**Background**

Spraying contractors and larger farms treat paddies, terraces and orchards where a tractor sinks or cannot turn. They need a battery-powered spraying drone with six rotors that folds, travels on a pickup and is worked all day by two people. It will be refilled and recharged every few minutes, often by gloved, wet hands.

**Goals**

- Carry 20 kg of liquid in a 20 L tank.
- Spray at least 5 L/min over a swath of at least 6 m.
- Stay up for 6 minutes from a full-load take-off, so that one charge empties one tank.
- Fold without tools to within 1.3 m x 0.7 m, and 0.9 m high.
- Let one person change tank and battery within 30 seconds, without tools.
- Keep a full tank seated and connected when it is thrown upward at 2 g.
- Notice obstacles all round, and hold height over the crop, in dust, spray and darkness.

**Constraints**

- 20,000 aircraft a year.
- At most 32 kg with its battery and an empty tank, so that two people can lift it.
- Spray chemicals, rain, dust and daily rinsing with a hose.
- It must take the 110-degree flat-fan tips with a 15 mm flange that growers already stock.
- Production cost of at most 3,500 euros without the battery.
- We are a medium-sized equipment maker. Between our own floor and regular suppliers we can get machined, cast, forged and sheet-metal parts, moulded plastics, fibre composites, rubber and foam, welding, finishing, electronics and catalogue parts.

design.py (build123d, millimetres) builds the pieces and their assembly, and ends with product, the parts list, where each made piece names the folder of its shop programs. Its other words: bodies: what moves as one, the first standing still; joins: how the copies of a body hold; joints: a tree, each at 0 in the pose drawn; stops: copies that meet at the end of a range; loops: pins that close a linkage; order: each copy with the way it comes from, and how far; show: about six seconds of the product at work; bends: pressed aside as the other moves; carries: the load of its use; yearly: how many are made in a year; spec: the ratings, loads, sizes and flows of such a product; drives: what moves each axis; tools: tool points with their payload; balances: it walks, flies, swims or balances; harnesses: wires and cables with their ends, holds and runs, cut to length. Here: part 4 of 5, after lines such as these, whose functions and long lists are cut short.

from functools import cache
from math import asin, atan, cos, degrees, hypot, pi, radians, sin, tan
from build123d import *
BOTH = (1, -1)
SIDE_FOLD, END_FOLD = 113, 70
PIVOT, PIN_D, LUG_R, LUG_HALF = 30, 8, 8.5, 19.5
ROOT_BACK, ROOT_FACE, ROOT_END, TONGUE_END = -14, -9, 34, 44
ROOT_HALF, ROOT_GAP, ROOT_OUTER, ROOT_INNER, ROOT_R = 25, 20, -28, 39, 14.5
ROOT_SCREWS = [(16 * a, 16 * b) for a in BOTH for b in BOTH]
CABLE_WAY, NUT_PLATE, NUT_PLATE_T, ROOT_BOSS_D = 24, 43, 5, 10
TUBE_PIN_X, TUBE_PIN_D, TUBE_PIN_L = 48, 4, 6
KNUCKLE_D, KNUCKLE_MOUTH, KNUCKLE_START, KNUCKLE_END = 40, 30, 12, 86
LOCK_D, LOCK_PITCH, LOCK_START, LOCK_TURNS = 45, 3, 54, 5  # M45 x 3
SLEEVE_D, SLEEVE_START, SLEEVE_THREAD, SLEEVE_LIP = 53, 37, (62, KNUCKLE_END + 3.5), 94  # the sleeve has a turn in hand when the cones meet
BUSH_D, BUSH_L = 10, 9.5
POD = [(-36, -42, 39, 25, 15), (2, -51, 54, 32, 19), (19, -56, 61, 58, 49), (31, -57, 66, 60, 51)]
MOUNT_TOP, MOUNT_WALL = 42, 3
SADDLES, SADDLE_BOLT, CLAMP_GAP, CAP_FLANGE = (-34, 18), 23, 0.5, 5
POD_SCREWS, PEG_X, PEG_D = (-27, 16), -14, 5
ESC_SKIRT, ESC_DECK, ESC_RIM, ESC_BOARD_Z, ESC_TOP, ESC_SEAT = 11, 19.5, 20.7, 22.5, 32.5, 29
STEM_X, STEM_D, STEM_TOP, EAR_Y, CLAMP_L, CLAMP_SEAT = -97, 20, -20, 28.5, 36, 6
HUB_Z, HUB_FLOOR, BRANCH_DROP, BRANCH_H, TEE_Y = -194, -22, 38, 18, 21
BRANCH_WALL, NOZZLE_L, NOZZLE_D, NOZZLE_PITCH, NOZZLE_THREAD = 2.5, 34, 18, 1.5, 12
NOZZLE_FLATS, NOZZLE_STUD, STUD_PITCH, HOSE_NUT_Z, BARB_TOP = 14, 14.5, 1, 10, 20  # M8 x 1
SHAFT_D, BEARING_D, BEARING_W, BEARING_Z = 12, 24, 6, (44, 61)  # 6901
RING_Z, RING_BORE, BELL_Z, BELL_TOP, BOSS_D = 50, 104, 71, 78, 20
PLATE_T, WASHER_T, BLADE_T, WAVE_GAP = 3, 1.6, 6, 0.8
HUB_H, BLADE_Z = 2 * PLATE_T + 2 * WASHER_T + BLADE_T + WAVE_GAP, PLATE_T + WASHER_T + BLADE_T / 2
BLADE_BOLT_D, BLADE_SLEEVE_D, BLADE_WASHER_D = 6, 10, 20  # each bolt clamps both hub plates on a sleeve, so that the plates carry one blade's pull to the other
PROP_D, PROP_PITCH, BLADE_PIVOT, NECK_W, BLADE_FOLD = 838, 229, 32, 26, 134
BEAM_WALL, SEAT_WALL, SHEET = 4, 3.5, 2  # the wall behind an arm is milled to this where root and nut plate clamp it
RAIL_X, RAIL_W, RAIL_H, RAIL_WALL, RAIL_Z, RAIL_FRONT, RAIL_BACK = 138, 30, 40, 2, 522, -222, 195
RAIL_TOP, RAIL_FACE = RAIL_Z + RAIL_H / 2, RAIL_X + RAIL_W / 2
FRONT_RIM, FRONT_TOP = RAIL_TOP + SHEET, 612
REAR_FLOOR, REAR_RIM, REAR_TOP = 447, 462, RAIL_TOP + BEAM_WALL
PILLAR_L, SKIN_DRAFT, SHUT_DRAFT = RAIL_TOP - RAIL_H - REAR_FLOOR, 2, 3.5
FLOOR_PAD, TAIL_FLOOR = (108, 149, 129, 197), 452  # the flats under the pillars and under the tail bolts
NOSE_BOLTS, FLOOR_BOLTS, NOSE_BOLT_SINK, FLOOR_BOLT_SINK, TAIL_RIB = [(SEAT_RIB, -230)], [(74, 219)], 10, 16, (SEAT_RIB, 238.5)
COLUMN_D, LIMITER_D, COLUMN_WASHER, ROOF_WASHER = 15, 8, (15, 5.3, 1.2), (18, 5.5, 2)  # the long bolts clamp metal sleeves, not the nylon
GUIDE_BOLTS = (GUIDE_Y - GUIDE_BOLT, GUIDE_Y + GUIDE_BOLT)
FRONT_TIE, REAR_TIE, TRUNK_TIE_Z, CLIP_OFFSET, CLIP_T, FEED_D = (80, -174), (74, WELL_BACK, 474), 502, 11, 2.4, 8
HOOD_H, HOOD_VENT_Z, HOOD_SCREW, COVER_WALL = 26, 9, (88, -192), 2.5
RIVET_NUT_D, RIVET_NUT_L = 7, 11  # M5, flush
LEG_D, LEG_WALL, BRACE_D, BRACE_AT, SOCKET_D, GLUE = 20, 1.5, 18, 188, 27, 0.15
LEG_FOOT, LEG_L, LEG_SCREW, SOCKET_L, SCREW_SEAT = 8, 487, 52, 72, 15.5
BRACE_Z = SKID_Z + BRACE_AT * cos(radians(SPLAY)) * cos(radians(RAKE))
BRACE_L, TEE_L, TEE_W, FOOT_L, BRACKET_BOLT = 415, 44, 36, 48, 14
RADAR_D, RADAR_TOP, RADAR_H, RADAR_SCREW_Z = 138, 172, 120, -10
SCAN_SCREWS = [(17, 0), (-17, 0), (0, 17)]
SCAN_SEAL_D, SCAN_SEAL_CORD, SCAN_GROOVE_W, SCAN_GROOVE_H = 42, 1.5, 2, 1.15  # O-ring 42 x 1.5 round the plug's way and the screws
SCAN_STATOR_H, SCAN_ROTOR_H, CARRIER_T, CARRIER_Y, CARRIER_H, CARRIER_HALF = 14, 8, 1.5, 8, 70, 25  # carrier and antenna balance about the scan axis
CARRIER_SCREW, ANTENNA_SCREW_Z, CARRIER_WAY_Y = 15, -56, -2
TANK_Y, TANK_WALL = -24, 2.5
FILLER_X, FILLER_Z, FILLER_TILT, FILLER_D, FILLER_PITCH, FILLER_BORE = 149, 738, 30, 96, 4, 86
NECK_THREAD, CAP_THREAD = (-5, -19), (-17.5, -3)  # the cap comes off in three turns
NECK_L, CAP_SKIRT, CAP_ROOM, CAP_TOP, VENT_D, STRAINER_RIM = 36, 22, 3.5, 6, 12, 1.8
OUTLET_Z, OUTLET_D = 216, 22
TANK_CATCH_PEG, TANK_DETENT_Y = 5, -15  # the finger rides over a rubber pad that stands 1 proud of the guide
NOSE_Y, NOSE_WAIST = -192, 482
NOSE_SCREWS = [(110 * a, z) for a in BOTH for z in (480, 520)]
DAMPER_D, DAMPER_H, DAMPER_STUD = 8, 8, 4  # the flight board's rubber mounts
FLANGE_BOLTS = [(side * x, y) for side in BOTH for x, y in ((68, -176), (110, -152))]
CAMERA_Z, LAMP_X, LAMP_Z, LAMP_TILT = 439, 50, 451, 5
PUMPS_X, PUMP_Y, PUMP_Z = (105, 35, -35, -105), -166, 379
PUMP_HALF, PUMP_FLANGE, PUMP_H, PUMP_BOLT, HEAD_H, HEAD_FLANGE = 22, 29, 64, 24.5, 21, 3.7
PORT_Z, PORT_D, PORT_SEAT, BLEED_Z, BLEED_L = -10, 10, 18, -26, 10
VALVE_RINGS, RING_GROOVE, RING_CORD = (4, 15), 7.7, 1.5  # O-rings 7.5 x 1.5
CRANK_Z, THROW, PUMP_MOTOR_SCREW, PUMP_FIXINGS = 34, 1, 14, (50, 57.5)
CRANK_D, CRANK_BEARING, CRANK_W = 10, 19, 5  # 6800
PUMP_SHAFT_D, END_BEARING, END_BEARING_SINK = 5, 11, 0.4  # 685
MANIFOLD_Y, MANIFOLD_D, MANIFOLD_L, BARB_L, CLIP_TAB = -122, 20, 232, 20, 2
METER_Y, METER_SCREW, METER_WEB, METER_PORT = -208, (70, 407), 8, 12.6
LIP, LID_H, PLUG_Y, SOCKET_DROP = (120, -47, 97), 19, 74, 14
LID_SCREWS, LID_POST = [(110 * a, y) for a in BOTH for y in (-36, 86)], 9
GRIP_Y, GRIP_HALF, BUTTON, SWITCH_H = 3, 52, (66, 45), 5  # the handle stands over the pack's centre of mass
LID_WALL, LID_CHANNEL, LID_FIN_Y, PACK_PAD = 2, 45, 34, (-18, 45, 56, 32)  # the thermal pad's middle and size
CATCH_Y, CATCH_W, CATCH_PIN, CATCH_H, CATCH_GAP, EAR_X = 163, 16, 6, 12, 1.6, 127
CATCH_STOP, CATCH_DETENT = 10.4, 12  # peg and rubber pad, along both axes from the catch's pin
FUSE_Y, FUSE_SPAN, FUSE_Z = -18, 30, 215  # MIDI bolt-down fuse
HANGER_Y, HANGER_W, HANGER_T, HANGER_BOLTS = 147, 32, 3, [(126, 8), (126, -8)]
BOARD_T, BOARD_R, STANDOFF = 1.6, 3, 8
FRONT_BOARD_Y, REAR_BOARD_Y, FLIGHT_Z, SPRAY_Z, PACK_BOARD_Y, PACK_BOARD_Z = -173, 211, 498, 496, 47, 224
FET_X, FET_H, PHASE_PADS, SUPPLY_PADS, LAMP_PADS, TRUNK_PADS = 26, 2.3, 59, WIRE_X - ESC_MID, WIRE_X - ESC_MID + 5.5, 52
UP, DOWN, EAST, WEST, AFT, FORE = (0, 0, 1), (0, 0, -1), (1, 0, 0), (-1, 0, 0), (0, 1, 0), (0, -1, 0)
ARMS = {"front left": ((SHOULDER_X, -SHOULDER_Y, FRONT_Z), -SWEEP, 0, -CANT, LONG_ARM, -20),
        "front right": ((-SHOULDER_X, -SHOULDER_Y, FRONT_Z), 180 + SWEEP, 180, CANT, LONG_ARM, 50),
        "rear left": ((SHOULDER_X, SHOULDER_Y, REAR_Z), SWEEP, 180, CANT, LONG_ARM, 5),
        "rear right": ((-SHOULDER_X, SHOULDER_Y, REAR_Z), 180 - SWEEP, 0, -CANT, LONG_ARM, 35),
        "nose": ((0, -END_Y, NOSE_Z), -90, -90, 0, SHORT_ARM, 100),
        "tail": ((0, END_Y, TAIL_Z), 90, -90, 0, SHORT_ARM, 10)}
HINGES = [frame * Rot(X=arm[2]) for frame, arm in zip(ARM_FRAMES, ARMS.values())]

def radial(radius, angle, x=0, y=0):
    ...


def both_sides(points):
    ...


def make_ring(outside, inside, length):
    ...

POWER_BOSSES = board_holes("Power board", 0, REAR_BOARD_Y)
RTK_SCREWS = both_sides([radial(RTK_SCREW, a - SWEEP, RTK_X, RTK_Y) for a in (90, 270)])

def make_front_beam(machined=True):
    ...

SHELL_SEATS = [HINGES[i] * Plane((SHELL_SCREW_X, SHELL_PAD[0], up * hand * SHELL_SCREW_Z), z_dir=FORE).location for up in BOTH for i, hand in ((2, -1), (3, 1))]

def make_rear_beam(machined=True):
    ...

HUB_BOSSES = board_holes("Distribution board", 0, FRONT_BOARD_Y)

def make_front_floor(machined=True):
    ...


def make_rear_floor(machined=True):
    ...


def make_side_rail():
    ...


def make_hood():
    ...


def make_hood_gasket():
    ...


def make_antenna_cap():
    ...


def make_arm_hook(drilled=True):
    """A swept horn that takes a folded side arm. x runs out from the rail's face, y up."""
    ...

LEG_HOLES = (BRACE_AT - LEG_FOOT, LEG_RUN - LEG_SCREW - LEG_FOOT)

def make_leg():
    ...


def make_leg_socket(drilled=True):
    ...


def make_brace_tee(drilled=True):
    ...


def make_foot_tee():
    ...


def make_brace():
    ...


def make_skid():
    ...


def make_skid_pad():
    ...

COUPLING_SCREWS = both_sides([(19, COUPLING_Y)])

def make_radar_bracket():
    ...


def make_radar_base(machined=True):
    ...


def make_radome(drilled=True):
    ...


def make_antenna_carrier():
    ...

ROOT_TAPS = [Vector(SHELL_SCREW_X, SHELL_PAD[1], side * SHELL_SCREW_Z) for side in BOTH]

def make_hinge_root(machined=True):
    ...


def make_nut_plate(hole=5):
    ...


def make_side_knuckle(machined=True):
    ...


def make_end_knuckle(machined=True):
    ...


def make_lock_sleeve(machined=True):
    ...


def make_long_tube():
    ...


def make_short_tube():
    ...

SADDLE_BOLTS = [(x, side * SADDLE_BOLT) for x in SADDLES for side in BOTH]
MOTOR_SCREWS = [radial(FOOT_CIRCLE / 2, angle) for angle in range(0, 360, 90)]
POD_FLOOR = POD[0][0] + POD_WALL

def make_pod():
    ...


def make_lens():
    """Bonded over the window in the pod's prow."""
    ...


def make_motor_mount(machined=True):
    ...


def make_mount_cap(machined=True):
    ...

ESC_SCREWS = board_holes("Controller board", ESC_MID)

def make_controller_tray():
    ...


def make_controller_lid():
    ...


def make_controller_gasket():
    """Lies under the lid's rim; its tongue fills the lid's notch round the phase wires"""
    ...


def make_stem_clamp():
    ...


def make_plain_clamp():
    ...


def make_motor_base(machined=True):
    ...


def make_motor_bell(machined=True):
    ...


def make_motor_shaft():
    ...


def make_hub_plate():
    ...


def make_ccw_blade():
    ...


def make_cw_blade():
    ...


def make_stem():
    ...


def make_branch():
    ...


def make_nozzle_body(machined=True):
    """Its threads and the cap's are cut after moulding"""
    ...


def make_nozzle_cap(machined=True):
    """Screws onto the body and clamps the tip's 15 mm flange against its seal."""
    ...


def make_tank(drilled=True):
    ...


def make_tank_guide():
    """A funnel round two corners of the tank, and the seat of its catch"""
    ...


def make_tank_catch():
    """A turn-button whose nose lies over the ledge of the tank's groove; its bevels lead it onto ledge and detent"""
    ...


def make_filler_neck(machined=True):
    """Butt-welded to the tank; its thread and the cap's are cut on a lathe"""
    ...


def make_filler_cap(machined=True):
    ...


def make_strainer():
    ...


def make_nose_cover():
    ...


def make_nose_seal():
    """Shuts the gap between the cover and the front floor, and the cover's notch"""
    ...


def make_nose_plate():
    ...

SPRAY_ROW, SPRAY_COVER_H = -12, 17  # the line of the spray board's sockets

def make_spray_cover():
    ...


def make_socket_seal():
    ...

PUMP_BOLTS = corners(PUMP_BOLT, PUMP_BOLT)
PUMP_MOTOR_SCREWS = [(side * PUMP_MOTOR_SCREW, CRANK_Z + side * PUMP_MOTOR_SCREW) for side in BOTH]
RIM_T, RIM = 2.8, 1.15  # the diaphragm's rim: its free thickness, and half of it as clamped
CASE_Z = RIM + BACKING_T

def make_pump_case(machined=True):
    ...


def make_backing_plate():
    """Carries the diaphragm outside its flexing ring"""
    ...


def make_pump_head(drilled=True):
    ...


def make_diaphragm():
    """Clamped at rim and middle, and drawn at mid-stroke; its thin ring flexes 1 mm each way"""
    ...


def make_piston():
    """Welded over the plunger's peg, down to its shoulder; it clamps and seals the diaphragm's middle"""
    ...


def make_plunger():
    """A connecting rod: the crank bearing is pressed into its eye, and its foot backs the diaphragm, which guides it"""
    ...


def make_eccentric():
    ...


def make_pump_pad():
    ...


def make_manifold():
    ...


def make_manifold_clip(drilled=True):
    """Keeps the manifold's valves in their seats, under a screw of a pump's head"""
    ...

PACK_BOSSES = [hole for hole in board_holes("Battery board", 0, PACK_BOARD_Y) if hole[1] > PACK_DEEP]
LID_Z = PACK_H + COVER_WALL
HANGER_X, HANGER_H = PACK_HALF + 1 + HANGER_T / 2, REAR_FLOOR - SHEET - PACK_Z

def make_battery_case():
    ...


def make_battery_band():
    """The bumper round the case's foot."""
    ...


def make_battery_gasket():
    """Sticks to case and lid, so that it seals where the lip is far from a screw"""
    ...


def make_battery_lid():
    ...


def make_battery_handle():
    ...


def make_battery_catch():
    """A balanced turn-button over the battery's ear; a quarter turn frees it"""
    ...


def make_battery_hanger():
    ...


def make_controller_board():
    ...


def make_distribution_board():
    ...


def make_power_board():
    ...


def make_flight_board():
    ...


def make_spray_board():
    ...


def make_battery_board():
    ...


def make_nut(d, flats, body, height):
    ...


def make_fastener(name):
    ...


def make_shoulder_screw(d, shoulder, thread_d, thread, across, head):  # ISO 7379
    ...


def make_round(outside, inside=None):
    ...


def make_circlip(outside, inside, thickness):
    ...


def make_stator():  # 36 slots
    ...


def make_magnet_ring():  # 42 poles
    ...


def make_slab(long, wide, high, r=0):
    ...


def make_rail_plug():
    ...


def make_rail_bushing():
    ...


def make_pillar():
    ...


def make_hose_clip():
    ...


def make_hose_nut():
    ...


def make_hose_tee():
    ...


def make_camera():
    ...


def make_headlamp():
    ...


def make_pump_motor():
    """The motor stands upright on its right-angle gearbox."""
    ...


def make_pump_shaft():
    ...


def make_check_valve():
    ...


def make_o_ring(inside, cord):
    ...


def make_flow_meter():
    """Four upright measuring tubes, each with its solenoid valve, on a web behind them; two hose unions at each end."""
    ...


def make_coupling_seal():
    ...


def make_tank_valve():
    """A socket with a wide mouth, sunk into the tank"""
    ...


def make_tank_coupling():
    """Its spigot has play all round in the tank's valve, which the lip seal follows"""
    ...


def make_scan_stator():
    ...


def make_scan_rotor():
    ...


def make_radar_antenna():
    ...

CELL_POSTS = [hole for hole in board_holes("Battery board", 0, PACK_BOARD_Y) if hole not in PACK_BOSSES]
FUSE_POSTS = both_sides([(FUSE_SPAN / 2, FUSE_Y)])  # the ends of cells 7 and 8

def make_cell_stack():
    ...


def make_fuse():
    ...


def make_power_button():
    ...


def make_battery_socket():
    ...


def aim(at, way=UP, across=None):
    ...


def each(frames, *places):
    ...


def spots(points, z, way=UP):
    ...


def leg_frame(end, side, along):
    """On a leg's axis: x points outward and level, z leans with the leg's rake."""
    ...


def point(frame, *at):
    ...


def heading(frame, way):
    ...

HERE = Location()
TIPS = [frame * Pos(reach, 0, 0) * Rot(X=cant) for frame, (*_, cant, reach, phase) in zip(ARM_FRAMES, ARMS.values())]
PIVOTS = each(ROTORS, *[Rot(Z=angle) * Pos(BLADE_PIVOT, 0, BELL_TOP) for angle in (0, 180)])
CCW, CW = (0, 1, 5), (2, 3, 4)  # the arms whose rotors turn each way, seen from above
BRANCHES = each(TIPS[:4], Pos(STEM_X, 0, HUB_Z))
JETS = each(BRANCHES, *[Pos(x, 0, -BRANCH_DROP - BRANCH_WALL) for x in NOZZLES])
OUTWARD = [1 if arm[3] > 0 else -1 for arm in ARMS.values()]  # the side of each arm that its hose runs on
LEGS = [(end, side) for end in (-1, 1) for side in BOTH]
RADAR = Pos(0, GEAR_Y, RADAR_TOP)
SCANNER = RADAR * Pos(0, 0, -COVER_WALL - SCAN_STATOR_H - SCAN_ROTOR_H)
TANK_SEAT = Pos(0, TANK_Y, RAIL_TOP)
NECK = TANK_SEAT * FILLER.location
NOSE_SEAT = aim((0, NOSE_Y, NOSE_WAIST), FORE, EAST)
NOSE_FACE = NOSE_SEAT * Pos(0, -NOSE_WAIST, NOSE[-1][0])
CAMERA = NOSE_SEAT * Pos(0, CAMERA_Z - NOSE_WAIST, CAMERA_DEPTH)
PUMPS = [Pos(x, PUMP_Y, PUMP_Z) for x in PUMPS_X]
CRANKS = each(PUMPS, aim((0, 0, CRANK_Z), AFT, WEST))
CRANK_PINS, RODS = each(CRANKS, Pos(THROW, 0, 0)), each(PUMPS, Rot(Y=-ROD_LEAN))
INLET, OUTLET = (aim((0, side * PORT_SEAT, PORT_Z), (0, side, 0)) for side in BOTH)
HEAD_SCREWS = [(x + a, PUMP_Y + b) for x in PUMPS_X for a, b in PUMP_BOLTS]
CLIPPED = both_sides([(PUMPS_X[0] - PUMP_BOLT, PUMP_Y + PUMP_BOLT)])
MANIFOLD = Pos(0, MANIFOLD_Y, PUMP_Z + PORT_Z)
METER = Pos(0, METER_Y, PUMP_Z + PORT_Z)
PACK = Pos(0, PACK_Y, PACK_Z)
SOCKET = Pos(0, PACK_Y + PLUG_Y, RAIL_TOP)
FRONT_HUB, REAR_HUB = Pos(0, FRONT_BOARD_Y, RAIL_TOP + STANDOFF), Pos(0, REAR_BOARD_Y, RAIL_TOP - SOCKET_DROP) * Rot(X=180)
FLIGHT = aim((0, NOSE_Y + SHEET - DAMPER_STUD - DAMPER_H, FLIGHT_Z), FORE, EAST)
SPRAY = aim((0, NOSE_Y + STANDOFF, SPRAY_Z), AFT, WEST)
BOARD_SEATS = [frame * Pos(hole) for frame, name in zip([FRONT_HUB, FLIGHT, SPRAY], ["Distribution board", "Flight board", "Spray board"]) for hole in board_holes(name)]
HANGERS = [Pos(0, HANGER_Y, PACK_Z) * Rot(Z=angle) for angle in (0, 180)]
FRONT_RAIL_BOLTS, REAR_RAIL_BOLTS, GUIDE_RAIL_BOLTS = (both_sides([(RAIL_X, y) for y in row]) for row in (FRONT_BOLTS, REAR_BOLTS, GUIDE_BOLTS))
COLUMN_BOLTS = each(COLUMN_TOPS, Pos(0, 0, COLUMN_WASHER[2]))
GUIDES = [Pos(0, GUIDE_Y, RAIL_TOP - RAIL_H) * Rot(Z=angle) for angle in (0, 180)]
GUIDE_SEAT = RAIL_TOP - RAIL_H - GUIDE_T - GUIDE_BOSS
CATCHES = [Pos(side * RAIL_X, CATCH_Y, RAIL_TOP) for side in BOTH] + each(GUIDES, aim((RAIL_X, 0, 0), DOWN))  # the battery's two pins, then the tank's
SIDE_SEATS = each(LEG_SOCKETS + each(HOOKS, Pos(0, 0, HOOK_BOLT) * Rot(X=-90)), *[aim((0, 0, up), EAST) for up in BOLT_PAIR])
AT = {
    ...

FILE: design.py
    "Stem": each(BRANCHES, Pos(0, 0, HUB_FLOOR)), "Branch": BRANCHES, "Hose tee": [branch * Pos(0, side * TEE_Y, 4 - BRANCH_H) for branch, side in zip(BRANCHES, OUTWARD)],
    "Nozzle body": JETS, "Nozzle nut": each(JETS, Pos(0, 0, BRANCH_WALL)), "Hose nut": each(JETS, Pos(0, 0, HOSE_NUT_Z)),
    "Nozzle seal": each(JETS, Pos(0, 0, -NOZZLE_L - 1.4)), "Spray tip": each(JETS, Pos(0, 0, -NOZZLE_L - 3.6)), "Nozzle cap": each(JETS, Pos(0, 0, -NOZZLE_L)),
    "Tank": [TANK_SEAT], "Filler neck": [NECK], "Filler cap": [NECK], "Strainer": [NECK], "Cap seal": [NECK * aim((0, 0, CAP_ROOM), DOWN)], "Vent valve": [NECK * Pos(0, 0, CAP_TOP)],
    "Tank valve": [Pos(0, TANK_Y, OUTLET_Z)], "Tank coupling": [Pos(0, TANK_Y, RADAR_TOP)], "Coupling seal": [Pos(0, TANK_Y, RADAR_TOP)],
    "Nose cover": [NOSE_SEAT], "Nose seal": [NOSE_SEAT], "Nose plate": [Pos(0, NOSE_Y, RAIL_TOP)], "Camera": [CAMERA],
    "Headlamp": [NOSE_FACE * Pos(side * LAMP_X, LAMP_Z, -COVER_WALL) * Rot(Z=side * LAMP_TILT) for side in BOTH],
    "Distribution board": [FRONT_HUB], "Power board": [REAR_HUB], "Flight board": [FLIGHT], "Spray board": [SPRAY], "Board rest": [SPRAY * aim((0, -6, SHEET - STANDOFF), DOWN)],
    "Spray cover": [SPRAY * Pos(0, 0, SHEET - STANDOFF)], "Socket seal": [SPRAY * Pos(0, 0, BOARD_T)], "Board damper": each(BOARD_SEATS[4:8], Pos(0, 0, -DAMPER_H)),
    "Pump case": PUMPS, "Pump head": PUMPS, "Backing plate": each(PUMPS, Pos(0, 0, RIM)), "Diaphragm": PUMPS, "Plunger": RODS, "Piston": RODS,
    "Pump pad": each(PUMPS, aim((0, -PUMP_HALF, 0), FORE, EAST)),
    "Pump motor": each(CRANKS, Pos(0, 0, PUMP_HALF)), "Pump shaft": CRANKS, "Eccentric": CRANKS,
    "Crank bearing": each(CRANK_PINS, Pos(0, 0, -CRANK_W / 2)), "Crank inner ring": each(CRANK_PINS, Pos(0, 0, -CRANK_W / 2)),
    "Check valve": each(PUMPS, INLET, OUTLET), "Valve O-ring": each(PUMPS, INLET * Pos(0, 0, VALVE_RINGS[0]), *[OUTLET * Pos(0, 0, z) for z in VALVE_RINGS]),
    "End bearing": each(CRANKS, Pos(0, 0, END_BEARING_SINK - PUMP_HALF)),
    "Manifold clip": [MANIFOLD * Pos(x, 0, 0) for x, y in CLIPPED],
    "Manifold": [MANIFOLD], "Manifold plug": [MANIFOLD * aim((side * MANIFOLD_L / 2, 0, 0), (side, 0, 0)) for side in BOTH], "Hose barb": [MANIFOLD * aim((0, 0, -6), DOWN)], "Flow meter": [METER],
    "Battery band": [PACK], "Battery pad": [PACK * Pos(*PACK_PAD[:2], PACK_BOARD_Z + BOARD_T + FET_H)],
    "Catch detent": spots(both_sides([(RAIL_X + CATCH_DETENT, CATCH_Y + CATCH_DETENT)]), REAR_TOP, DOWN) + each(GUIDES, Pos(RAIL_X, TANK_DETENT_Y, 0)),
    "Battery case": [PACK], "Cell stack": [PACK], "Battery board": [PACK * Pos(0, PACK_BOARD_Y, PACK_BOARD_Z)], "Battery plug": [PACK * Pos(0, PLUG_Y, PACK_BOARD_Z - 21)],
    "Battery gasket": [PACK * Pos(0, 0, LID_Z)], "Battery lid": [PACK * Pos(0, 0, LID_Z)], "Battery handle": [PACK * Pos(0, GRIP_Y, LID_Z + LID_H)], "Power button": [PACK * Pos(*BUTTON, LID_Z + LID_H)],
    "Battery socket": [SOCKET], "Battery hanger": HANGERS, "Fuse": [PACK * Pos(0, FUSE_Y, FUSE_Z)],
    "Battery catch": each(CATCHES[:2], Pos(0, 0, BEAM_WALL)), "Catch washer": each(CATCHES, Pos(0, 0, CATCH_H - CATCH_GAP - 0.2)), "Catch pin": CATCHES,
}

# Every machine screw without a lock nut goes in with threadlocker, which the joins leave out
FASTENERS = {
    "Frame bolt": ("ISO4762 M5x80", COLUMN_BOLTS[:4]),
    "Nose bolt": ("ISO4762 M5x70", COLUMN_BOLTS[4:6]),
    "Tail bolt": ("ISO4762 M5x90", COLUMN_BOLTS[6:]),
    "Rail screw": ("ISO7380 M5x16", spots(REAR_RAIL_BOLTS, REAR_TOP + ROOF_WASHER[2])),
    "Pillar screw": ("ISO7380 M5x12", spots(REAR_RAIL_BOLTS, REAR_FLOOR - SHEET, DOWN)),
    "Frame nut": ("ISO10511 M5", spots(both_sides(FLOOR_BOLTS), TAIL_FLOOR - SHEET, DOWN) + spots(both_sides(NOSE_BOLTS), RAIL_TOP, DOWN)),
    "Side screw": ("ISO4762 M5x16", each(SIDE_SEATS[:8], Pos(0, 0, 4)) + each(SIDE_SEATS[8:], Pos(0, 0, 3.9))),
    "Guide screw": ("ISO7380 M5x20", each(AT["Hose clip"], aim((0, 0, -CLIP_T), DOWN)) + spots(both_sides([(RAIL_X, GUIDE_BOLTS[1])]), GUIDE_SEAT, DOWN)),
    "Shell screw": ("ISO7380 M3x10", SHELL_SEATS),
    "Root screw": ("ISO4762 M5x16", each(HINGES, *[aim((ROOT_FACE, y, z), EAST) for y, z in ROOT_SCREWS])),
    "Hinge nut": ("ISO10511 M6", each(AT["Hinge pin"], Rot(X=180))),
    "Hood screw": ("TAPPING 2.9x13", spots(both_sides([HOOD_SCREW]) + RTK_SCREWS, FRONT_TOP + COVER_WALL)),
    "Leg screw": ("TAPPING 4.2x13", [leg_frame(*leg, along + LEG_FOOT) * aim((SCREW_SEAT, 0, 0), EAST) for leg in LEGS for along in LEG_HOLES]),
    "Bracket bolt": ("ISO7380 M4x40", each(AT["Brace"], *spots(both_sides([(BRACKET_BOLT, 0)]), BRACE_D / 2))),

    "Bracket nut": ("ISO10511 M4", each(AT["Brace"], *spots(both_sides([(BRACKET_BOLT, 0)]), RADAR_TOP - BRACE_Z, DOWN))),
    "Radar screw": ("ISO4762 M4x12", each([RADAR], *spots(SCAN_SCREWS, COVER_WALL))),
    "Coupling screw": ("TAPPING 2.9x9.5", each([RADAR], *spots(COUPLING_SCREWS, 14))),
    "Radome screw": ("ISO7380 M3x8", [RADAR * Rot(Z=angle) * aim((RADAR_D / 2 - 0.05, 0, RADAR_SCREW_Z), EAST) for angle in range(45, 360, 90)]),
    "Carrier screw": ("ISO7380 M3x6", each([SCANNER], *spots(both_sides([(CARRIER_SCREW, 0)]), -CARRIER_T, DOWN), *spots(both_sides([(CARRIER_SCREW, CARRIER_Y + CARRIER_T)]), ANTENNA_SCREW_Z, AFT))),
    "Motor screw": ("ISO4762 M4x12", each(TIPS, *spots(MOTOR_SCREWS, MOUNT_TOP - MOUNT_WALL, DOWN))),
    "Blade bolt": ("ISO7380 M6x25", each(PIVOTS, Pos(0, 0, HUB_H))),
    "Cap screw": ("ISO4762 M4x16", each(TIPS, *spots(SADDLE_BOLTS, -CAP_FLANGE, DOWN))),
    "Pod screw": ("ISO7380 M3x8", each(TIPS, *spots([(x, 0) for x in POD_SCREWS], POD[0][0], DOWN))),
    "Lid screw": ("TAPPING 2.9x16", each(TIPS, *spots(ESC_SCREWS, ESC_SEAT))),
    "Clamp screw": ("TAPPING 4.2x16", each(TIPS, *spots([(STEM_X, side * EAR_Y) for side in BOTH], CLAMP_SEAT, DOWN))),
    "Standoff": ("STANDOFF M3x8", each(BOARD_SEATS[8:], Pos(0, 0, -STANDOFF))),
    "Short standoff": ("STANDOFF M3x4", each(AT["Board damper"], Pos(0, 0, -DAMPER_STUD))),
    "Board screw": ("ISO7380 M3x6", each(BOARD_SEATS[:8], Pos(0, 0, BOARD_T)) + each([PACK], *spots(CELL_POSTS, PACK_BOARD_Z + BOARD_T))),
    "Cover screw": ("ISO7380 M3x16", each(BOARD_SEATS[8:], Pos(0, 0, SHEET - STANDOFF + SPRAY_COVER_H))),
    "Nose screw": ("TAPPING 2.9x13", [aim((x, NOSE_Y + SHEET, z), AFT) for x, z in NOSE_SCREWS]),
    "Camera screw": ("ISO7380 M3x8", each([CAMERA], *spots(both_sides([(14, 0)]), -COVER_WALL, DOWN))),
    "Plate bolt": ("ISO7380 M4x12", spots(FLANGE_BOLTS, FRONT_RIM) + each(HANGERS, *spots(HANGER_BOLTS, HANGER_H + SHEET))),
    "Plate nut": ("ISO10511 M4", spots(FLANGE_BOLTS, RAIL_TOP - SHEET, DOWN) + each(HANGERS, *spots(HANGER_BOLTS, HANGER_H - HANGER_T, DOWN))
                  + [aim((x, NOSE_Y + SHEET, z), AFT) for x, z in both_sides([METER_SCREW])]),
    "Meter bolt": ("ISO4762 M4x20", [aim((x, NOSE_Y - METER_WEB, z), FORE) for x, z in both_sides([METER_SCREW])]),
    "Pump screw": ("ISO7380 M3x8", each(PUMPS, *[aim((0, NOSE_Y - PUMP_Y, z), FORE) for z in PUMP_FIXINGS], *[aim((x, PUMP_HALF + 3, z), AFT) for x, z in PUMP_MOTOR_SCREWS])),
    "Head screw": ("ISO4762 M3x12", spots([at for at in HEAD_SCREWS if at not in CLIPPED], PUMP_Z - RIM - HEAD_FLANGE, DOWN)),
    "Manifold screw": ("ISO4762 M3x14", spots(CLIPPED, PUMP_Z - RIM - HEAD_FLANGE - CLIP_TAB, DOWN)),
    "Fuse screw": ("ISO7380 M5x8", each([PACK], *spots(FUSE_POSTS, FUSE_Z + 1))),
    "Battery screw": ("TAPPING 2.9x9.5", each([PACK], *spots(LID_SCREWS, LID_Z + LID_POST + LID_WALL))),
    "Boss screw": ("TAPPING 2.9x9.5", each([PACK], *spots(PACK_BOSSES, PACK_BOARD_Z + BOARD_T))),
    "Handle screw": ("TAPPING 4.2x16", each([PACK], *spots(both_sides([(GRIP_HALF, GRIP_Y)]), LID_Z + LID_H - LID_WALL, DOWN))),
    "Power board screw": ("TAPPING 2.9x9.5", spots(POWER_BOSSES, RAIL_TOP - SOCKET_DROP - BOARD_T, DOWN)),
    "Socket screw": ("ISO7380 M4x8", each([SOCKET], *spots(both_sides([(42, 0)]), BEAM_WALL - 1.5))),
}
AT |= {name: places for name, (size, places) in FASTENERS.items()}
AT["Bleed screw"] = each(PUMPS, aim((0, 0, BLEED_Z), DOWN))


def placed(name, piece=None):
    piece = piece or make_fastener(FASTENERS[name][0])
    return [place * piece for place in AT[name]]


if __name__ == "__main__":
    assembly = Compound(children=[
        *placed("Front beam", make_front_beam()),  # Front beam
        *placed("Rear beam", make_rear_beam()),  # Rear beam
        *placed("Front floor", make_front_floor()),  # Front floor
        *placed("Rear floor", make_rear_floor()),  # Rear floor
        *placed("Side rail", make_side_rail()),  # Side rail
        *placed("Hood", make_hood()),  # Hood
        *placed("Hood gasket", make_hood_gasket()),  # Hood gasket
        *placed("Antenna cap", make_antenna_cap()),  # Antenna cap
        *placed("Arm hook", make_arm_hook()),  # Arm hook
        *placed("Leg", make_leg()),  # Leg
        *placed("Leg socket", make_leg_socket()),  # Leg socket
        *placed("Brace tee", make_brace_tee()),  # Brace tee
        *placed("Foot tee", make_foot_tee()),  # Foot tee
        *placed("Brace", make_brace()),  # Brace
        *placed("Skid", make_skid()),  # Skid
        *placed("Skid pad", make_skid_pad()),  # Skid pad
        *placed("Radar bracket", make_radar_bracket()),  # Radar bracket
        *placed("Radar base", make_radar_base()),  # Radar base
        *placed("Radome", make_radome()),  # Radome
        *placed("Antenna carrier", make_antenna_carrier()),  # Antenna carrier
        *placed("Hinge root", make_hinge_root()),  # Hinge root
        *placed("Nut plate", make_nut_plate()),  # Nut plate
        *placed("Side knuckle", make_side_knuckle()),  # Side knuckle
        *placed("End knuckle", make_end_knuckle()),  # End knuckle
        *placed("Lock sleeve", make_lock_sleeve()),  # Lock sleeve
        *placed("Long tube", make_long_tube()),  # Long tube
        *placed("Short tube", make_short_tube()),  # Short tube
        *placed("Motor mount", make_motor_mount()),  # Motor mount
        *placed("Mount cap", make_mount_cap()),  # Mount cap
        *placed("Pod", make_pod()),  # Pod
        *placed("Lens", make_lens()),  # Lens
        *placed("Controller tray", make_controller_tray()),  # Controller tray
        *placed("Controller lid", make_controller_lid()),  # Controller lid
        *placed("Controller gasket", make_controller_gasket()),  # Controller gasket
        *placed("Controller board", make_controller_board()),  # Controller board
        *placed("Stem clamp", make_stem_clamp()),  # Stem clamp
        *placed("Plain clamp", make_plain_clamp()),  # Plain clamp
        *placed("Motor base", make_motor_base()),  # Motor base
        *placed("Motor bell", make_motor_bell()),  # Motor bell
        *placed("Motor shaft", make_motor_shaft()),  # Motor shaft
        *placed("Hub plate", make_hub_plate()),  # Hub plate
        *placed("CCW blade", make_ccw_blade()),  # CCW blade
        *placed("CW blade", make_cw_blade()),  # CW blade
        *placed("Stem", make_stem()),  # Stem
        *placed("Branch", make_branch()),  # Branch
        *placed("Nozzle body", make_nozzle_body()),  # Nozzle body
        *placed("Nozzle cap", make_nozzle_cap()),  # Nozzle cap
        *placed("Tank", make_tank()),  # Tank
        *placed("Tank guide", make_tank_guide()),  # Tank guide
        *placed("Tank catch", make_tank_catch()),  # Tank catch
        *placed("Filler neck", make_filler_neck()),  # Filler neck
        *placed("Filler cap", make_filler_cap()),  # Filler cap
        *placed("Strainer", make_strainer()),  # Strainer
        *placed("Nose cover", make_nose_cover()),  # Nose cover
        *placed("Nose seal", make_nose_seal()),  # Nose seal
        *placed("Nose plate", make_nose_plate()),  # Nose plate
        *placed("Distribution board", make_distribution_board()),  # Distribution board
        *placed("Power board", make_power_board()),  # Power board
        *placed("Flight board", make_flight_board()),  # Flight board
        *placed("Spray board", make_spray_board()),  # Spray board
        *placed("Spray cover", make_spray_cover()),  # Spray cover
        *placed("Socket seal", make_socket_seal()),  # Socket seal
        *placed("Pump case", make_pump_case()),  # Pump case
        *placed("Pump head", make_pump_head()),  # Pump head
        *placed("Backing plate", make_backing_plate()),  # Backing plate
        *placed("Diaphragm", make_diaphragm()),  # Diaphragm
        *placed("Plunger", make_plunger()),  # Plunger
        *placed("Piston", make_piston()),  # Piston
        *placed("Pump pad", make_pump_pad()),  # Pump pad
        *placed("Eccentric", make_eccentric()),  # Eccentric
        *placed("Manifold", make_manifold()),  # Manifold
        *placed("Manifold clip", make_manifold_clip()),  # Manifold clip
        *placed("Battery case", make_battery_case()),  # Battery case
        *placed("Battery band", make_battery_band()),  # Battery band
        *placed("Battery board", make_battery_board()),  # Battery board
        *placed("Battery gasket", make_battery_gasket()),  # Battery gasket
        *placed("Battery lid", make_battery_lid()),  # Battery lid
        *placed("Battery handle", make_battery_handle()),  # Battery handle
        *placed("Battery hanger", make_battery_hanger()),  # Battery hanger
        *placed("Battery catch", make_battery_catch()),  # Battery catch
        *placed("Rail plug", make_rail_plug()),  # Rail plug
        *placed("RTK antenna", make_round([(6.35, -9), (6.35, 0), (17, 0), (17, 56), (13, 60)])),  # RTK antenna
        *placed("Radio antenna", make_round([(6.35, -8), (6.35, 0), (11, 0), (10, 10), (8.5, 12), (8, 88), (5, 91)])),  # Radio antenna
        *placed("Antenna nut", make_nut(6.35, 8, 2, 2)),  # Antenna nut
        *placed("Grommet", make_round([(20, -2), (20, 0), (16, 0), (16, SHEET), (20, SHEET), (20, SHEET + 2)], [(12, -2), (12, SHEET + 2)])),  # Grommet
        *placed("Rail bushing", make_rail_bushing()),  # Rail bushing
        *placed("Pillar", make_pillar()),  # Pillar
        *placed("Frame sleeve", make_ring(LIMITER_D, 5.3, FRONT_TOP - FRONT_RIM)),  # Frame sleeve
        *placed("Nose sleeve", make_ring(LIMITER_D, 5.3, FRONT_TOP - FRONT_RIM - NOSE_BOLT_SINK)),  # Nose sleeve
        *placed("Tail sleeve", make_ring(LIMITER_D, 5.3, REAR_TOP - TAIL_FLOOR - FLOOR_BOLT_SINK)),  # Tail sleeve
        *placed("Column washer", make_ring(*COLUMN_WASHER)),  # Column washer
        *placed("Roof washer", make_ring(*ROOF_WASHER)),  # Roof washer
        *placed("Rivet nut", make_ring(RIVET_NUT_D, 5, RIVET_NUT_L)),  # Rivet nut
        *placed("Hose clip", make_hose_clip()),  # Hose clip
        *placed("Board rest", make_round([(10, SHEET - STANDOFF), (12, -2), (12, 0)])),  # Board rest
        *placed("Board damper", make_round([(3, -DAMPER_STUD), (3, 0), (DAMPER_D, 0), (DAMPER_D, DAMPER_H)], [(3, DAMPER_H - 5), (3, DAMPER_H)])),  # Board damper
        *placed("Hook pad", make_round([(6.7, -5), (8, -3), (8, 0)])),  # Hook pad
        *placed("Radome seal", make_ring(RADAR_D - 0.5, RADAR_D - 5.4, 1.8)),  # Radome seal
        *placed("Scan seal", make_o_ring(SCAN_SEAL_D, SCAN_SEAL_CORD)),  # Scan seal
        *placed("Scan stator", make_scan_stator()),  # Scan stator
        *placed("Scan rotor", make_scan_rotor()),  # Scan rotor
        *placed("Radar antenna", make_radar_antenna()),  # Radar antenna
        *placed("Hinge bush", make_round([(BUSH_D, 1 - BUSH_L), (BUSH_D, 0), (15, 0), (15, 1)], [(PIN_D + 0.06, 1 - BUSH_L), (PIN_D + 0.06, 1)])),  # Hinge bush
        *placed("Hinge pin", make_shoulder_screw(PIN_D, 2 * ROOT_HALF, 6, 11, 13, 5.5)),  # Hinge pin
        *placed("Tube pin", make_round([(TUBE_PIN_D - 0.8, 0), (TUBE_PIN_D, 0.4), (TUBE_PIN_D, TUBE_PIN_L)])),  # Tube pin
        *placed("Pod lamp", make_slab(17, 30, 2, 1)),  # Pod lamp
        *placed("Thermal pad", make_slab(34, 34, 2)),  # Thermal pad
        *placed("Stator", make_stator()),  # Stator
        *placed("Magnet ring", make_magnet_ring()),  # Magnet ring
        *placed("Bearing outer ring", make_ring(BEARING_D, 16.4, BEARING_W)),  # Bearing outer ring
        *placed("Bearing inner ring", make_ring(15.8, SHAFT_D, BEARING_W)),  # Bearing inner ring
        *placed("Bearing spacer", make_ring(BEARING_D - 0.1, 21, BEARING_Z[1] - BEARING_Z[0] - BEARING_W)),  # Bearing spacer
        *placed("Bore circlip", make_circlip(25.2, 20.5, 1.2)),  # Bore circlip
        *placed("Shaft circlip", make_circlip(15.5, 11.5, 1)),  # Shaft circlip
        *placed("Blade sleeve", make_ring(BLADE_SLEEVE_D, BLADE_BOLT_D + 0.1, HUB_H - 2 * PLATE_T)),  # Blade sleeve
        *placed("Blade spring", make_ring(BLADE_WASHER_D, BLADE_SLEEVE_D + 0.5, 0.5)),  # Blade spring
        *placed("Catch washer", make_ring(10, 6.2, 2)),  # Catch washer
        *placed("Catch detent", make_round([(6.7, -5), (8, -3), (8, 0)])),  # Catch detent
        *placed("Catch pin", make_shoulder_screw(CATCH_PIN, CATCH_H, 5, 9.5, 10, 4.5)),  # Catch pin
        *placed("Nozzle nut", make_nut(8, 13, 5, 6.8)),  # Nozzle nut
        *placed("Hose nut", make_hose_nut()),  # Hose nut
        *placed("Blade washer", make_ring(BLADE_WASHER_D, BLADE_SLEEVE_D + 0.5, WASHER_T)),  # Blade washer
        *placed("Hose tee", make_hose_tee()),  # Hose tee
        *placed("Nozzle seal", make_ring(15.6, 9, 1.5)),  # Nozzle seal
        *placed("Spray tip", make_round([(7, -10), (10, -7), (10, 0), (15, 0), (15, 2.3)], [(3, -10), (1.2, -8.5), (5, -6), (5, 2.3)])),  # Spray tip
        *placed("Cap seal", make_ring(FILLER_D - 3.5, FILLER_BORE - 5, 5)),  # Cap seal
        *placed("Vent valve", make_round([(3, -12), (10, -5), (VENT_D + 1.5, CAP_ROOM - CAP_TOP), (VENT_D + 0.1, CAP_ROOM - CAP_TOP), (VENT_D + 0.1, 0), (16, 0), (14, 6), (10, 7)])),  # Vent valve
        *placed("Tank valve", make_tank_valve()),  # Tank valve
        *placed("Tank coupling", make_tank_coupling()),  # Tank coupling
        *placed("Coupling seal", make_coupling_seal()),  # Coupling seal
        *placed("Camera", make_camera()),  # Camera
        *placed("Headlamp", make_headlamp()),  # Headlamp
        *placed("Pump motor", make_pump_motor()),  # Pump motor
        *placed("Pump shaft", make_pump_shaft()),  # Pump shaft
        *placed("Crank bearing", make_ring(CRANK_BEARING, 13.3, CRANK_W)),  # Crank bearing
        *placed("Crank inner ring", make_ring(12.9, CRANK_D, CRANK_W)),  # Crank inner ring
        *placed("Check valve", make_check_valve()),  # Check valve
        *placed("Valve O-ring", make_o_ring(RING_GROOVE, RING_CORD)),  # Valve O-ring
        *placed("End bearing", make_ring(END_BEARING, PUMP_SHAFT_D, CRANK_W)),  # End bearing
        *placed("Bleed screw", make_round([(5, -BLEED_L), (5, 0), (9, 0), (8, 11), (6, 12)])),  # Bleed screw
        *placed("Manifold plug", make_round([(MANIFOLD_D - 6.1, -5.5), (MANIFOLD_D - 6.1, 0), (MANIFOLD_D, 0), (MANIFOLD_D - 3, 1.5)])),  # Manifold plug
        *placed("Hose barb", make_round([(PORT_D, 0), (PORT_D, 8), (8.5, 8), (8, BARB_L)], [(6.5, 0), (6.5, BARB_L)])),  # Hose barb
        *placed("Flow meter", make_flow_meter()),  # Flow meter
        *placed("Cell stack", make_cell_stack()),  # Cell stack
        *placed("Battery pad", make_slab(*PACK_PAD[2:], 2)),  # Battery pad
        *placed("Battery plug", make_slab(60, 12, 21, 2)),  # Battery plug
        *placed("Battery socket", make_battery_socket()),  # Battery socket
        *placed("Power button", make_power_button()),  # Power button
        *placed("Fuse", make_fuse()),  # Fuse
        *placed("Frame bolt"),  # Frame bolt
        *placed("Nose bolt"),  # Nose bolt
        *placed("Tail bolt"),  # Tail bolt
        *placed("Rail screw"),  # Rail screw
        *placed("Pillar screw"),  # Pillar screw
        *placed("Frame nut"),  # Frame nut
        *placed("Side screw"),  # Side screw
        *placed("Guide screw"),  # Guide screw
        *placed("Shell screw"),  # Shell screw
        *placed("Root screw"),  # Root screw
        *placed("Hinge nut"),  # Hinge nut
        *placed("Hood screw"),  # Hood screw
        *placed("Leg screw"),  # Leg screw
        *placed("Bracket bolt"),  # Bracket bolt
        *placed("Bracket nut"),  # Bracket nut
        *placed("Radar screw"),  # Radar screw
        *placed("Coupling screw"),  # Coupling screw
        *placed("Radome screw"),  # Radome screw
        *placed("Carrier screw"),  # Carrier screw
        *placed("Motor screw"),  # Motor screw
        *placed("Blade bolt"),  # Blade bolt
        *placed("Cap screw"),  # Cap screw
        *placed("Pod screw"),  # Pod screw
        *placed("Lid screw"),  # Lid screw
        *placed("Clamp screw"),  # Clamp screw
        *placed("Standoff"),  # Standoff
        *placed("Short standoff"),  # Short standoff
        *placed("Board screw"),  # Board screw
        *placed("Cover screw"),  # Cover screw
        *placed("Nose screw"),  # Nose screw
        *placed("Camera screw"),  # Camera screw
        *placed("Plate bolt"),  # Plate bolt
        *placed("Plate nut"),  # Plate nut
        *placed("Meter bolt"),  # Meter bolt
        *placed("Pump screw"),  # Pump screw
        *placed("Head screw"),  # Head screw
        *placed("Manifold screw"),  # Manifold screw
        *placed("Fuse screw"),  # Fuse screw
        *placed("Battery screw"),  # Battery screw
        *placed("Boss screw"),  # Boss screw
        *placed("Handle screw"),  # Handle screw
        *placed("Power board screw"),  # Power board screw
        *placed("Socket screw"),  # Socket screw
    ])


# ---------------------------------------------------------------- The product

NYLON, TUBING, DIE_CAST, STRIP = "PA6-GF30", "aluminium 6061-T6", "aluminium A380", "aluminium 5052-H32"
GREY, BLACK, PAINTED, FRAME_PAINT, ANODISED = "#36383c plastic", "#1e1f22 plastic", "#303236 paint", "#36383c paint", "#2c2e32 anodised aluminium"
MADE = {
    "Front beam": (NYLON, GREY), "Rear beam": (NYLON, GREY), "Front floor": (DIE_CAST, FRAME_PAINT),
    "Rear floor": (DIE_CAST, FRAME_PAINT), "Side rail": (TUBING, ANODISED), "Hood": ("ASA", BLACK),
    "Antenna cap": ("ASA", GREY), "Arm hook": (NYLON, BLACK), "Leg": (TUBING, ANODISED),
    "Leg socket": (NYLON, GREY), "Brace tee": (NYLON, GREY), "Foot tee": (NYLON, GREY),
    "Brace": (TUBING, ANODISED), "Skid": ("aluminium 7075-T6", ANODISED), "Skid pad": ("rubber EPDM", "black rubber"),
    "Radar bracket": (NYLON, BLACK), "Radar base": (DIE_CAST, PAINTED), "Radome": ("ASA", BLACK),
    "Antenna carrier": (STRIP, "aluminium"), "Hinge root": (DIE_CAST, FRAME_PAINT), "Nut plate": ("mild steel S235", "zinc steel"),
    "Side knuckle": (TUBING, "#f0562a anodised aluminium"), "End knuckle": (TUBING, ANODISED), "Lock sleeve": (NYLON, GREY),
    "Long tube": (TUBING, ANODISED), "Short tube": (TUBING, ANODISED), "Motor mount": (DIE_CAST, PAINTED),
    "Mount cap": (DIE_CAST, "aluminium"), "Pod": (NYLON, BLACK), "Lens": ("PC", "#e8483c clear plastic"),
    "Controller tray": (NYLON, BLACK), "Controller lid": (DIE_CAST, PAINTED), "Controller board": ("FR4", "green plastic"),
    "Stem clamp": (NYLON, GREY), "Plain clamp": (NYLON, GREY), "Motor base": (DIE_CAST, PAINTED),
    "Motor bell": (DIE_CAST, PAINTED), "Motor shaft": ("stainless steel 420", "stainless steel"), "Hub plate": (STRIP, ANODISED),
    "CCW blade": (NYLON, BLACK), "CW blade": (NYLON, BLACK), "Stem": (TUBING, ANODISED),
    "Branch": (NYLON, GREY), "Nozzle body": ("acetal (POM)", BLACK), "Nozzle cap": ("PA6", "#f58a3c plastic"),
    "Tank": ("HDPE", "#f1f0e6 plastic"), "Filler neck": ("HDPE", "#f1f0e6 plastic"), "Filler cap": ("PP", "#55565a plastic"),
    "Strainer": ("PP", BLACK), "Nose cover": ("ASA", "#f0562a plastic"), "Nose plate": (STRIP, ANODISED),
    "Distribution board": ("FR4", "green plastic"), "Power board": ("FR4", "green plastic"), "Flight board": ("FR4", "green plastic"),
    "Spray board": ("FR4", "green plastic"), "Spray cover": ("ASA", BLACK), "Pump case": (DIE_CAST, PAINTED),
    "Pump head": ("PP-GF30", BLACK), "Diaphragm": ("rubber FKM", "black rubber"), "Plunger": ("acetal (POM)", "white plastic"),
    "Pump pad": (STRIP, ANODISED), "Eccentric": ("sintered steel", "steel"), "Manifold": ("PVC", BLACK),
    "Manifold clip": (NYLON, BLACK), "Battery case": ("PC-ABS V0", GREY), "Battery board": ("FR4", "green plastic"),
    "Battery lid": (DIE_CAST, "#6a6c70 paint"), "Battery handle": (NYLON, BLACK), "Battery hanger": (STRIP, ANODISED),
    "Battery catch": (NYLON, BLACK), "Backing plate": (STRIP, ANODISED), "Piston": ("acetal (POM)", "white plastic"),
    "Tank guide": (NYLON, BLACK), "Tank catch": (NYLON, BLACK), "Battery band": ("PC-ABS V0", GREY), "Controller gasket": ("silicone", "black rubber"),
    "Hood gasket": ("foam", "black rubber"), "Socket seal": ("foam", "black rubber"), "Nose seal": ("rubber EPDM", "black rubber"),
    "Battery gasket": ("foam", "black rubber"),
}


def thread(d, pitch, start, end, male=False):
    return {"male": male, "d": d, "pitch": pitch, "from": list(start), "to": list(end)}


def tapped(d, points, z0, z1):
    return [thread(d, {3: 0.5, 4: 0.7, 5: 0.8, 6: 1}[d], (x, y, z0), (x, y, z1)) for x, y in points]


def unit(name, material, finish, grams, threads=()):
    return {"bought": name, "material": material, "finish": finish, "grams": grams} | ({"threads": list(threads)} if threads else {})


def stud(d, pitch, length):
    return [thread(d, pitch, (0, 0, 0), (0, 0, -length), True)]

THREADS = {
    "Nut plate": tapped(5, ROOT_SCREWS, 0, NUT_PLATE_T),
    "Front floor": tapped(3, HUB_BOSSES, STANDOFF - SHEET, -SHEET),
    "Hinge root": [thread(3, 0.5, at, at + Vector(0, 6, 0)) for at in ROOT_TAPS],
    "Side knuckle": [thread(LOCK_D, LOCK_PITCH, (KNUCKLE_END, 0, 0), (LOCK_START, 0, 0), True)],
    "End knuckle": [thread(LOCK_D, LOCK_PITCH, (KNUCKLE_END, 0, 0), (LOCK_START, 0, 0), True)],
    "Lock sleeve": [thread(LOCK_D, LOCK_PITCH, *[(0, 0, z) for z in SLEEVE_THREAD])],
    "Motor mount": tapped(4, SADDLE_BOLTS, CLAMP_GAP, CLAMP_GAP + 12),
    "Mount cap": tapped(3, [(x, 0) for x in POD_SCREWS], POD_FLOOR, POD_FLOOR + 8),
    "Motor base": tapped(4, MOTOR_SCREWS, 0, 10),
    "Motor bell": tapped(6, both_sides([(BLADE_PIVOT, 0)]), BELL_TOP - BELL_Z, -2),
    "Radar base": [thread(3, 0.5, (*radial(66.2, a), RADAR_SCREW_Z), (*radial(62, a), RADAR_SCREW_Z)) for a in range(45, 360, 90)],
    "Nozzle body": [thread(8, STUD_PITCH, (0, 0, NOZZLE_STUD), (0, 0, 2), True), thread(NOZZLE_D, NOZZLE_PITCH, (0, 0, -NOZZLE_L), (0, 0, NOZZLE_THREAD - NOZZLE_L), True)],
    "Nozzle cap": [thread(NOZZLE_D, NOZZLE_PITCH, (0, 0, 11), (0, 0, 0))],
    "Filler neck": [thread(FILLER_D, FILLER_PITCH, *[(0, 0, z) for z in NECK_THREAD], True)],
    "Filler cap": [thread(FILLER_D, FILLER_PITCH, *[(0, 0, z) for z in CAP_THREAD])],
    "Pump case": tapped(3, PUMP_BOLTS, CASE_Z, CASE_Z + 5) + [thread(3, 0.5, (x, PUMP_HALF, z), (x, PUMP_HALF - 4, z)) for x, z in PUMP_MOTOR_SCREWS]
    + [thread(3, 0.5, (0, -PUMP_HALF, z), (0, 4.3 - PUMP_HALF, z)) for z in PUMP_FIXINGS],
    "Pump head": tapped(5, [(0, 0)], BLEED_Z, BLEED_Z + BLEED_L + 1.5),
}

ROTOR_MOTOR = "frameless brushless outrunner motor 100 x 15, 75 KV, 52 V 2400 W"
SCAN_MOTOR = "flat brushless scan motor 52 V 8 W with driver, bearings, angle sensor and slip ring"
PUMP_MOTOR = "brushless gear motor 28 x 41 with driver, 52 V 40 W, right-angle bevel gearbox 5:1, D shaft 5 x 43"  # 0.035 N m at 7000 rpm, 0.16 N m and 23 W at the pump
COUPLING = "drop-in tank coupling with FKM lip seal and level sensor, 5 V"
BOUGHT = {
    "Rail plug": unit("ribbed insert for 40 x 30 box section", "polyethylene", GREY, 7),
    "RTK antenna": unit("helical RTK satellite antenna 17 x 60 with lead, 1/4-36 foot", "plastic", BLACK, 18, stud(6.35, 0.706, 9)),
    "Radio antenna": unit("rod antenna 2.4 and 5.8 GHz, 1/4-36 foot with solder cup", "plastic", GREY, 12, stud(6.35, 0.706, 8)),
    "Antenna nut": unit("panel nut 1/4-36", "brass", "brass", 0.4, [thread(6.35, 0.706, (0, 0, 0), (0, 0, 2))]),
    "Grommet": unit("cable bushing 12 in 16, for 2 mm sheet", "rubber", "black rubber", 1),
    "Rail bushing": unit("cable bushing 20 in 24, for a 4 mm wall", "rubber", "black rubber", 1.5),
    "Frame sleeve": unit("spacer sleeve 5.3 x 8 x 68, aluminium", "aluminium", "aluminium", 5.2),
    "Nose sleeve": unit("spacer sleeve 5.3 x 8 x 58, aluminium", "aluminium", "aluminium", 4.4),
    "Tail sleeve": unit("spacer sleeve 5.3 x 8 x 78, aluminium", "aluminium", "aluminium", 6),
    "Column washer": unit("large washer 5.3 x 15 x 1.2, ISO 7093, stainless", "stainless steel", "stainless steel", 1.5),
    "Roof washer": unit("extra large washer 5.5 x 18 x 2, ISO 7094, stainless", "stainless steel", "stainless steel", 3.6),
    "Pillar": unit("hexagon pillar M5 x 55, male and female", "stainless steel", "stainless steel", 23, tapped(5, [(0, 0)], 0, 15) + [thread(5, 0.8, (0, 0, PILLAR_L), (0, 0, PILLAR_L + 10), True)]),
    "Rivet nut": unit("flush rivet nut M5 x 11", "stainless steel", "stainless steel", 1.6, tapped(5, [(0, 0)], RIVET_NUT_L, 0)),
    "Hose clip": unit("nylon P-clip 8, hole 5.3", "PA6", BLACK, 0.7),
    "Hook pad": {"bought": "FOOT 8x5", "finish": "black rubber"},
    "Board rest": {"bought": "FOOT 12x6"},
    "Board damper": unit("rubber buffer 8 x 8, M3 male and female, 40 Shore A", "silicone", "black rubber", 1.2, stud(3, 0.5, DAMPER_STUD) + tapped(3, [(0, 0)], DAMPER_H, DAMPER_H - 5)),
    "Radome seal": unit("flat sealing ring 132.6 x 137.5 x 1.8, EPDM", "rubber EPDM", "black rubber", 2),
    "Scan seal": {"bought": "ORING 42x1.5", "finish": "black rubber"},
    "Scan stator": unit(SCAN_MOTOR, "aluminium", ANODISED, 75, tapped(4, SCAN_SCREWS, 0, -9)),
    "Scan rotor": unit(SCAN_MOTOR, "steel", "steel", 40, tapped(3, both_sides([(CARRIER_SCREW, 0)]), 0, 6)),
    "Radar antenna": unit("24 GHz radar module with a level and a downward patch array, 5 V 4 W", "FR4", "green plastic", 110,
                          [thread(3, 0.5, (x, CARRIER_Y, ANTENNA_SCREW_Z), (x, CARRIER_Y - 6, ANTENNA_SCREW_Z)) for x in (CARRIER_SCREW, -CARRIER_SCREW)]),
    "Hinge bush": unit("flanged plain bush 8 x 10 x 9.5, flange 15, bronze lined with PTFE", "phosphor bronze", "bronze", 3),
    "Hinge pin": unit("shoulder screw 8 x 50, M6, ISO 7379, stainless", "stainless steel", "stainless steel", 27, stud(6, 1, 11)),
    "Tube pin": unit("grooved pin 4 x 6, DIN 1473, stainless", "stainless steel", "stainless steel", 0.6),
    "Pod lamp": unit("LED position lamp module 12 V 1 W", "FR4", "white plastic", 3),
    "Thermal pad": unit("thermal gap pad 34 x 34 x 2", "silicone", "grey rubber", 6),
    "Stator": unit(ROTOR_MOTOR, "electrical steel", "copper", 330),
    "Magnet ring": unit(ROTOR_MOTOR, "steel", "#55565a paint", 150),
    "Bearing outer ring": {"bought": "BEARING 6901"},
    "Bearing inner ring": {"bought": "BEARING 6901"},
    "Bearing spacer": unit("spacer sleeve 21 x 23.9 x 11, aluminium", "aluminium", "aluminium", 3),
    "Bore circlip": unit("bore circlip DIN 472 24 x 1.2, groove 25.2 x 1.3", "spring steel", "blackened steel", 1.5) | {"flexible": True},
    "Shaft circlip": unit("shaft circlip DIN 471 12 x 1, groove 11.5 x 1.1", "spring steel", "blackened steel", 0.6) | {"flexible": True},
    "Blade sleeve": unit("spacer sleeve 6.1 x 10 x 10, stainless", "stainless steel", "stainless steel", 3.9),
    "Blade washer": unit("PTFE thrust washer 10.5 x 20 x 1.6", "ptfe", "white plastic", 0.8),
    "Blade spring": {"bought": "DIN137 M10", "finish": "stainless steel"},
    "Catch washer": unit("rubber friction washer 6.2 x 10 x 2, EPDM", "rubber EPDM", "black rubber", 0.1),
    "Catch detent": {"bought": "FOOT 8x5"},
    "Catch pin": unit("shoulder screw 6 x 12, M5, ISO 7379, stainless", "stainless steel", "stainless steel", 6, stud(5, 0.8, 9.5)),
    "Nozzle nut": unit("low lock nut M8 x 1 with nylon insert, 6.8 high, stainless", "stainless steel", "stainless steel", 5, [thread(8, STUD_PITCH, (0, 0, 0), (0, 0, 6.8))]),
    "Hose nut": unit("union nut M8 x 1 for 6 x 4 hose", "acetal (POM)", BLACK, 0.6, [thread(8, STUD_PITCH, (0, 0, 0), (0, 0, 6.5))]),
    "Hose tee": unit("hose tee 8-6-6 with union nuts and snap-in peg", "acetal (POM)", BLACK, 6),
    "Nozzle seal": unit("flat sealing ring 9 x 15.6 x 1.5, FKM", "rubber FKM", "black rubber", 0.3),
    "Spray tip": unit("flat fan spray tip 110-02, flange 15", "acetal (POM)", "#f58a3c plastic", 1.5),
    "Cap seal": unit("closed-cell FKM foam sealing ring 81 x 92.5 x 5", "foam", "black rubber", 3.5),
    "Vent valve": unit("snap-in duckbill vent valve 12, FKM, lets air in only", "rubber FKM", "black rubber", 2),
    "Tank valve": unit("weld-on tank outlet valve with strainer, opens when seated", "HDPE", BLACK, 20),
    "Tank coupling": unit(COUPLING, "PP", BLACK, 33),
    "Coupling seal": unit(COUPLING, "rubber FKM", "black rubber", 2),
    "Camera": unit("sealed camera module 1280 x 960, 5 V 1 W", "plastic", BLACK, 35, tapped(3, both_sides([(14, 0)]), 0, 7)),
    "Headlamp": unit("sealed LED lamp module 12 V 4 W", "PC", "#3a3030 plastic", 10),
    "Pump motor": unit(PUMP_MOTOR, "steel", PAINTED, 165),
    "Pump shaft": unit(PUMP_MOTOR, "steel", "steel", 7.5),
    "Crank bearing": {"bought": "BEARING 6800"},
    "Crank inner ring": {"bought": "BEARING 6800"},
    "End bearing": {"bought": "BEARING 685"},
    "Check valve": unit("cartridge check valve 10 x 20, FKM seat, two O-ring grooves", "PVC", BLACK, 2),
    "Valve O-ring": unit("O-ring 7.5 x 1.5, FKM", "rubber FKM", "black rubber", 0.1),
    "Bleed screw": unit("knurled bleed screw M5 with seal", "PP", BLACK, 1, stud(5, 0.8, BLEED_L)),
    "Manifold plug": unit("pipe end plug 14, PVC", "PVC", BLACK, 3),
    "Hose barb": unit("hose barb 8, spigot 10, PVC", "PVC", BLACK, 1),
    "Flow meter": unit("four-channel electromagnetic flow meter with solenoid valves and hose union nuts, 12 V 10 W", "PP", BLACK, 420),
    "Cell stack": unit("lithium polymer cell stack 14S, 51.8 V 18 Ah, with thermistors and fuse terminals", "lithium polymer", "aluminium", 5500,
                       tapped(3, CELL_POSTS, PACK_BOARD_Z, PACK_BOARD_Z - 7) + tapped(5, FUSE_POSTS, FUSE_Z, FUSE_Z - 9)),
    "Fuse": unit("MIDI bolt-down fuse 70 V 200 A", "copper", "copper", 6),
    "Battery pad": unit("thermal gap pad 56 x 32 x 2", "silicone", "grey rubber", 9),
    "Battery plug": unit("blind-mate blade plug 60 V 200 A with two data pins", "PA6-GF30", BLACK, 45),
    "Battery socket": unit("blind-mate blade socket 60 V 200 A with floating contacts and two data pins", "PA6-GF30", BLACK, 60, tapped(4, both_sides([(42, 0)]), 0, -7)),
    "Power button": unit("sealed silicone key cap 10", "silicone", "black rubber", 1),
}

PIECES = {name: {"folder": name.lower().replace(" ", "_"), "material": material, "finish": finish} | ({"threads": THREADS[name]} if name in THREADS else {})
          for name, (material, finish) in MADE.items()}
PIECES |= BOUGHT | {name: {"bought": size, "finish": "stainless steel"} for name, (size, places) in FASTENERS.items()}


def of(name, group=None, count=1):
    """The copies of a piece: all, or one group of so many."""
    numbers = range(len(AT[name])) if group is None else range(group * count, (group + 1) * count)
    return [f"{name}-{k + 1}" for k in numbers]


def one(name, k=0):
    return f"{name}-{k + 1}"


def on_arm(side_piece, end_piece, i):
    return one(side_piece, i) if i < 4 else one(end_piece, i - 4)


def blades(i):
    return of("CCW blade", CCW.index(i), 2) if i in CCW else of("CW blade", CW.index(i), 2)


def put(copies, way=None, travel=40, frame=HERE):
    return {"put": [copies] if isinstance(copies, str) else copies} | ({"from": heading(frame, way), "travel": travel} if way else {})


def aside(name, steps, way, travel, frame=HERE):
    return [{"group": name, "steps": steps}, put("@" + name, way, travel, frame)]


def joint(name, kind, on, moves, frame, way=UP, **more):
    return {"name": name, "type": kind, "on": on, "moves": moves, "at": point(frame, 0, 0, 0), "axis": heading(frame, way)} | more


ARM_NAMES = list(ARMS)
KNUCKLES = [on_arm("Side knuckle", "End knuckle", i) for i in range(6)]
TUBES = [on_arm("Long tube", "Short tube", i) for i in range(6)]
CLAMPS = [on_arm("Stem clamp", "Plain clamp", i) for i in range(6)]
UNLOCKED, NOSE_ASIDE, REAR_INWARD = 360 * LOCK_TURNS, 120, -95.5


def stowed(i, pointing=None):
    """Sleeve undone and both blades side by side. They point at the hinge; a rear arm's point inward while it swings under the front arm."""
    name, arm = ARM_NAMES[i], ARMS[ARM_NAMES[i]]
    if pointing is None:
        pointing = REAR_INWARD if i in (2, 3) else 180
    turn = OUTWARD[i] * pointing - 90 + (arm[1] - arm[-1]) % 360
    return {f"{name} lock": UNLOCKED, f"{name} rotor": turn, f"{name} blade 1": 90, f"{name} blade 2": -90}


def folded_up(*arms, pointing=None):
    return {axis: value for i in arms for axis, value in (stowed(i, pointing) | {f"{ARM_NAMES[i]} fold": SIDE_FOLD if i < 4 else END_FOLD}).items()}


bodies, joints, joins, stops, drives, loops = {"frame": ["Front beam-1"]}, [], [], [], [], []
side_arm_steps, end_arm_steps, blade_steps, pump_steps = [], [], [], []
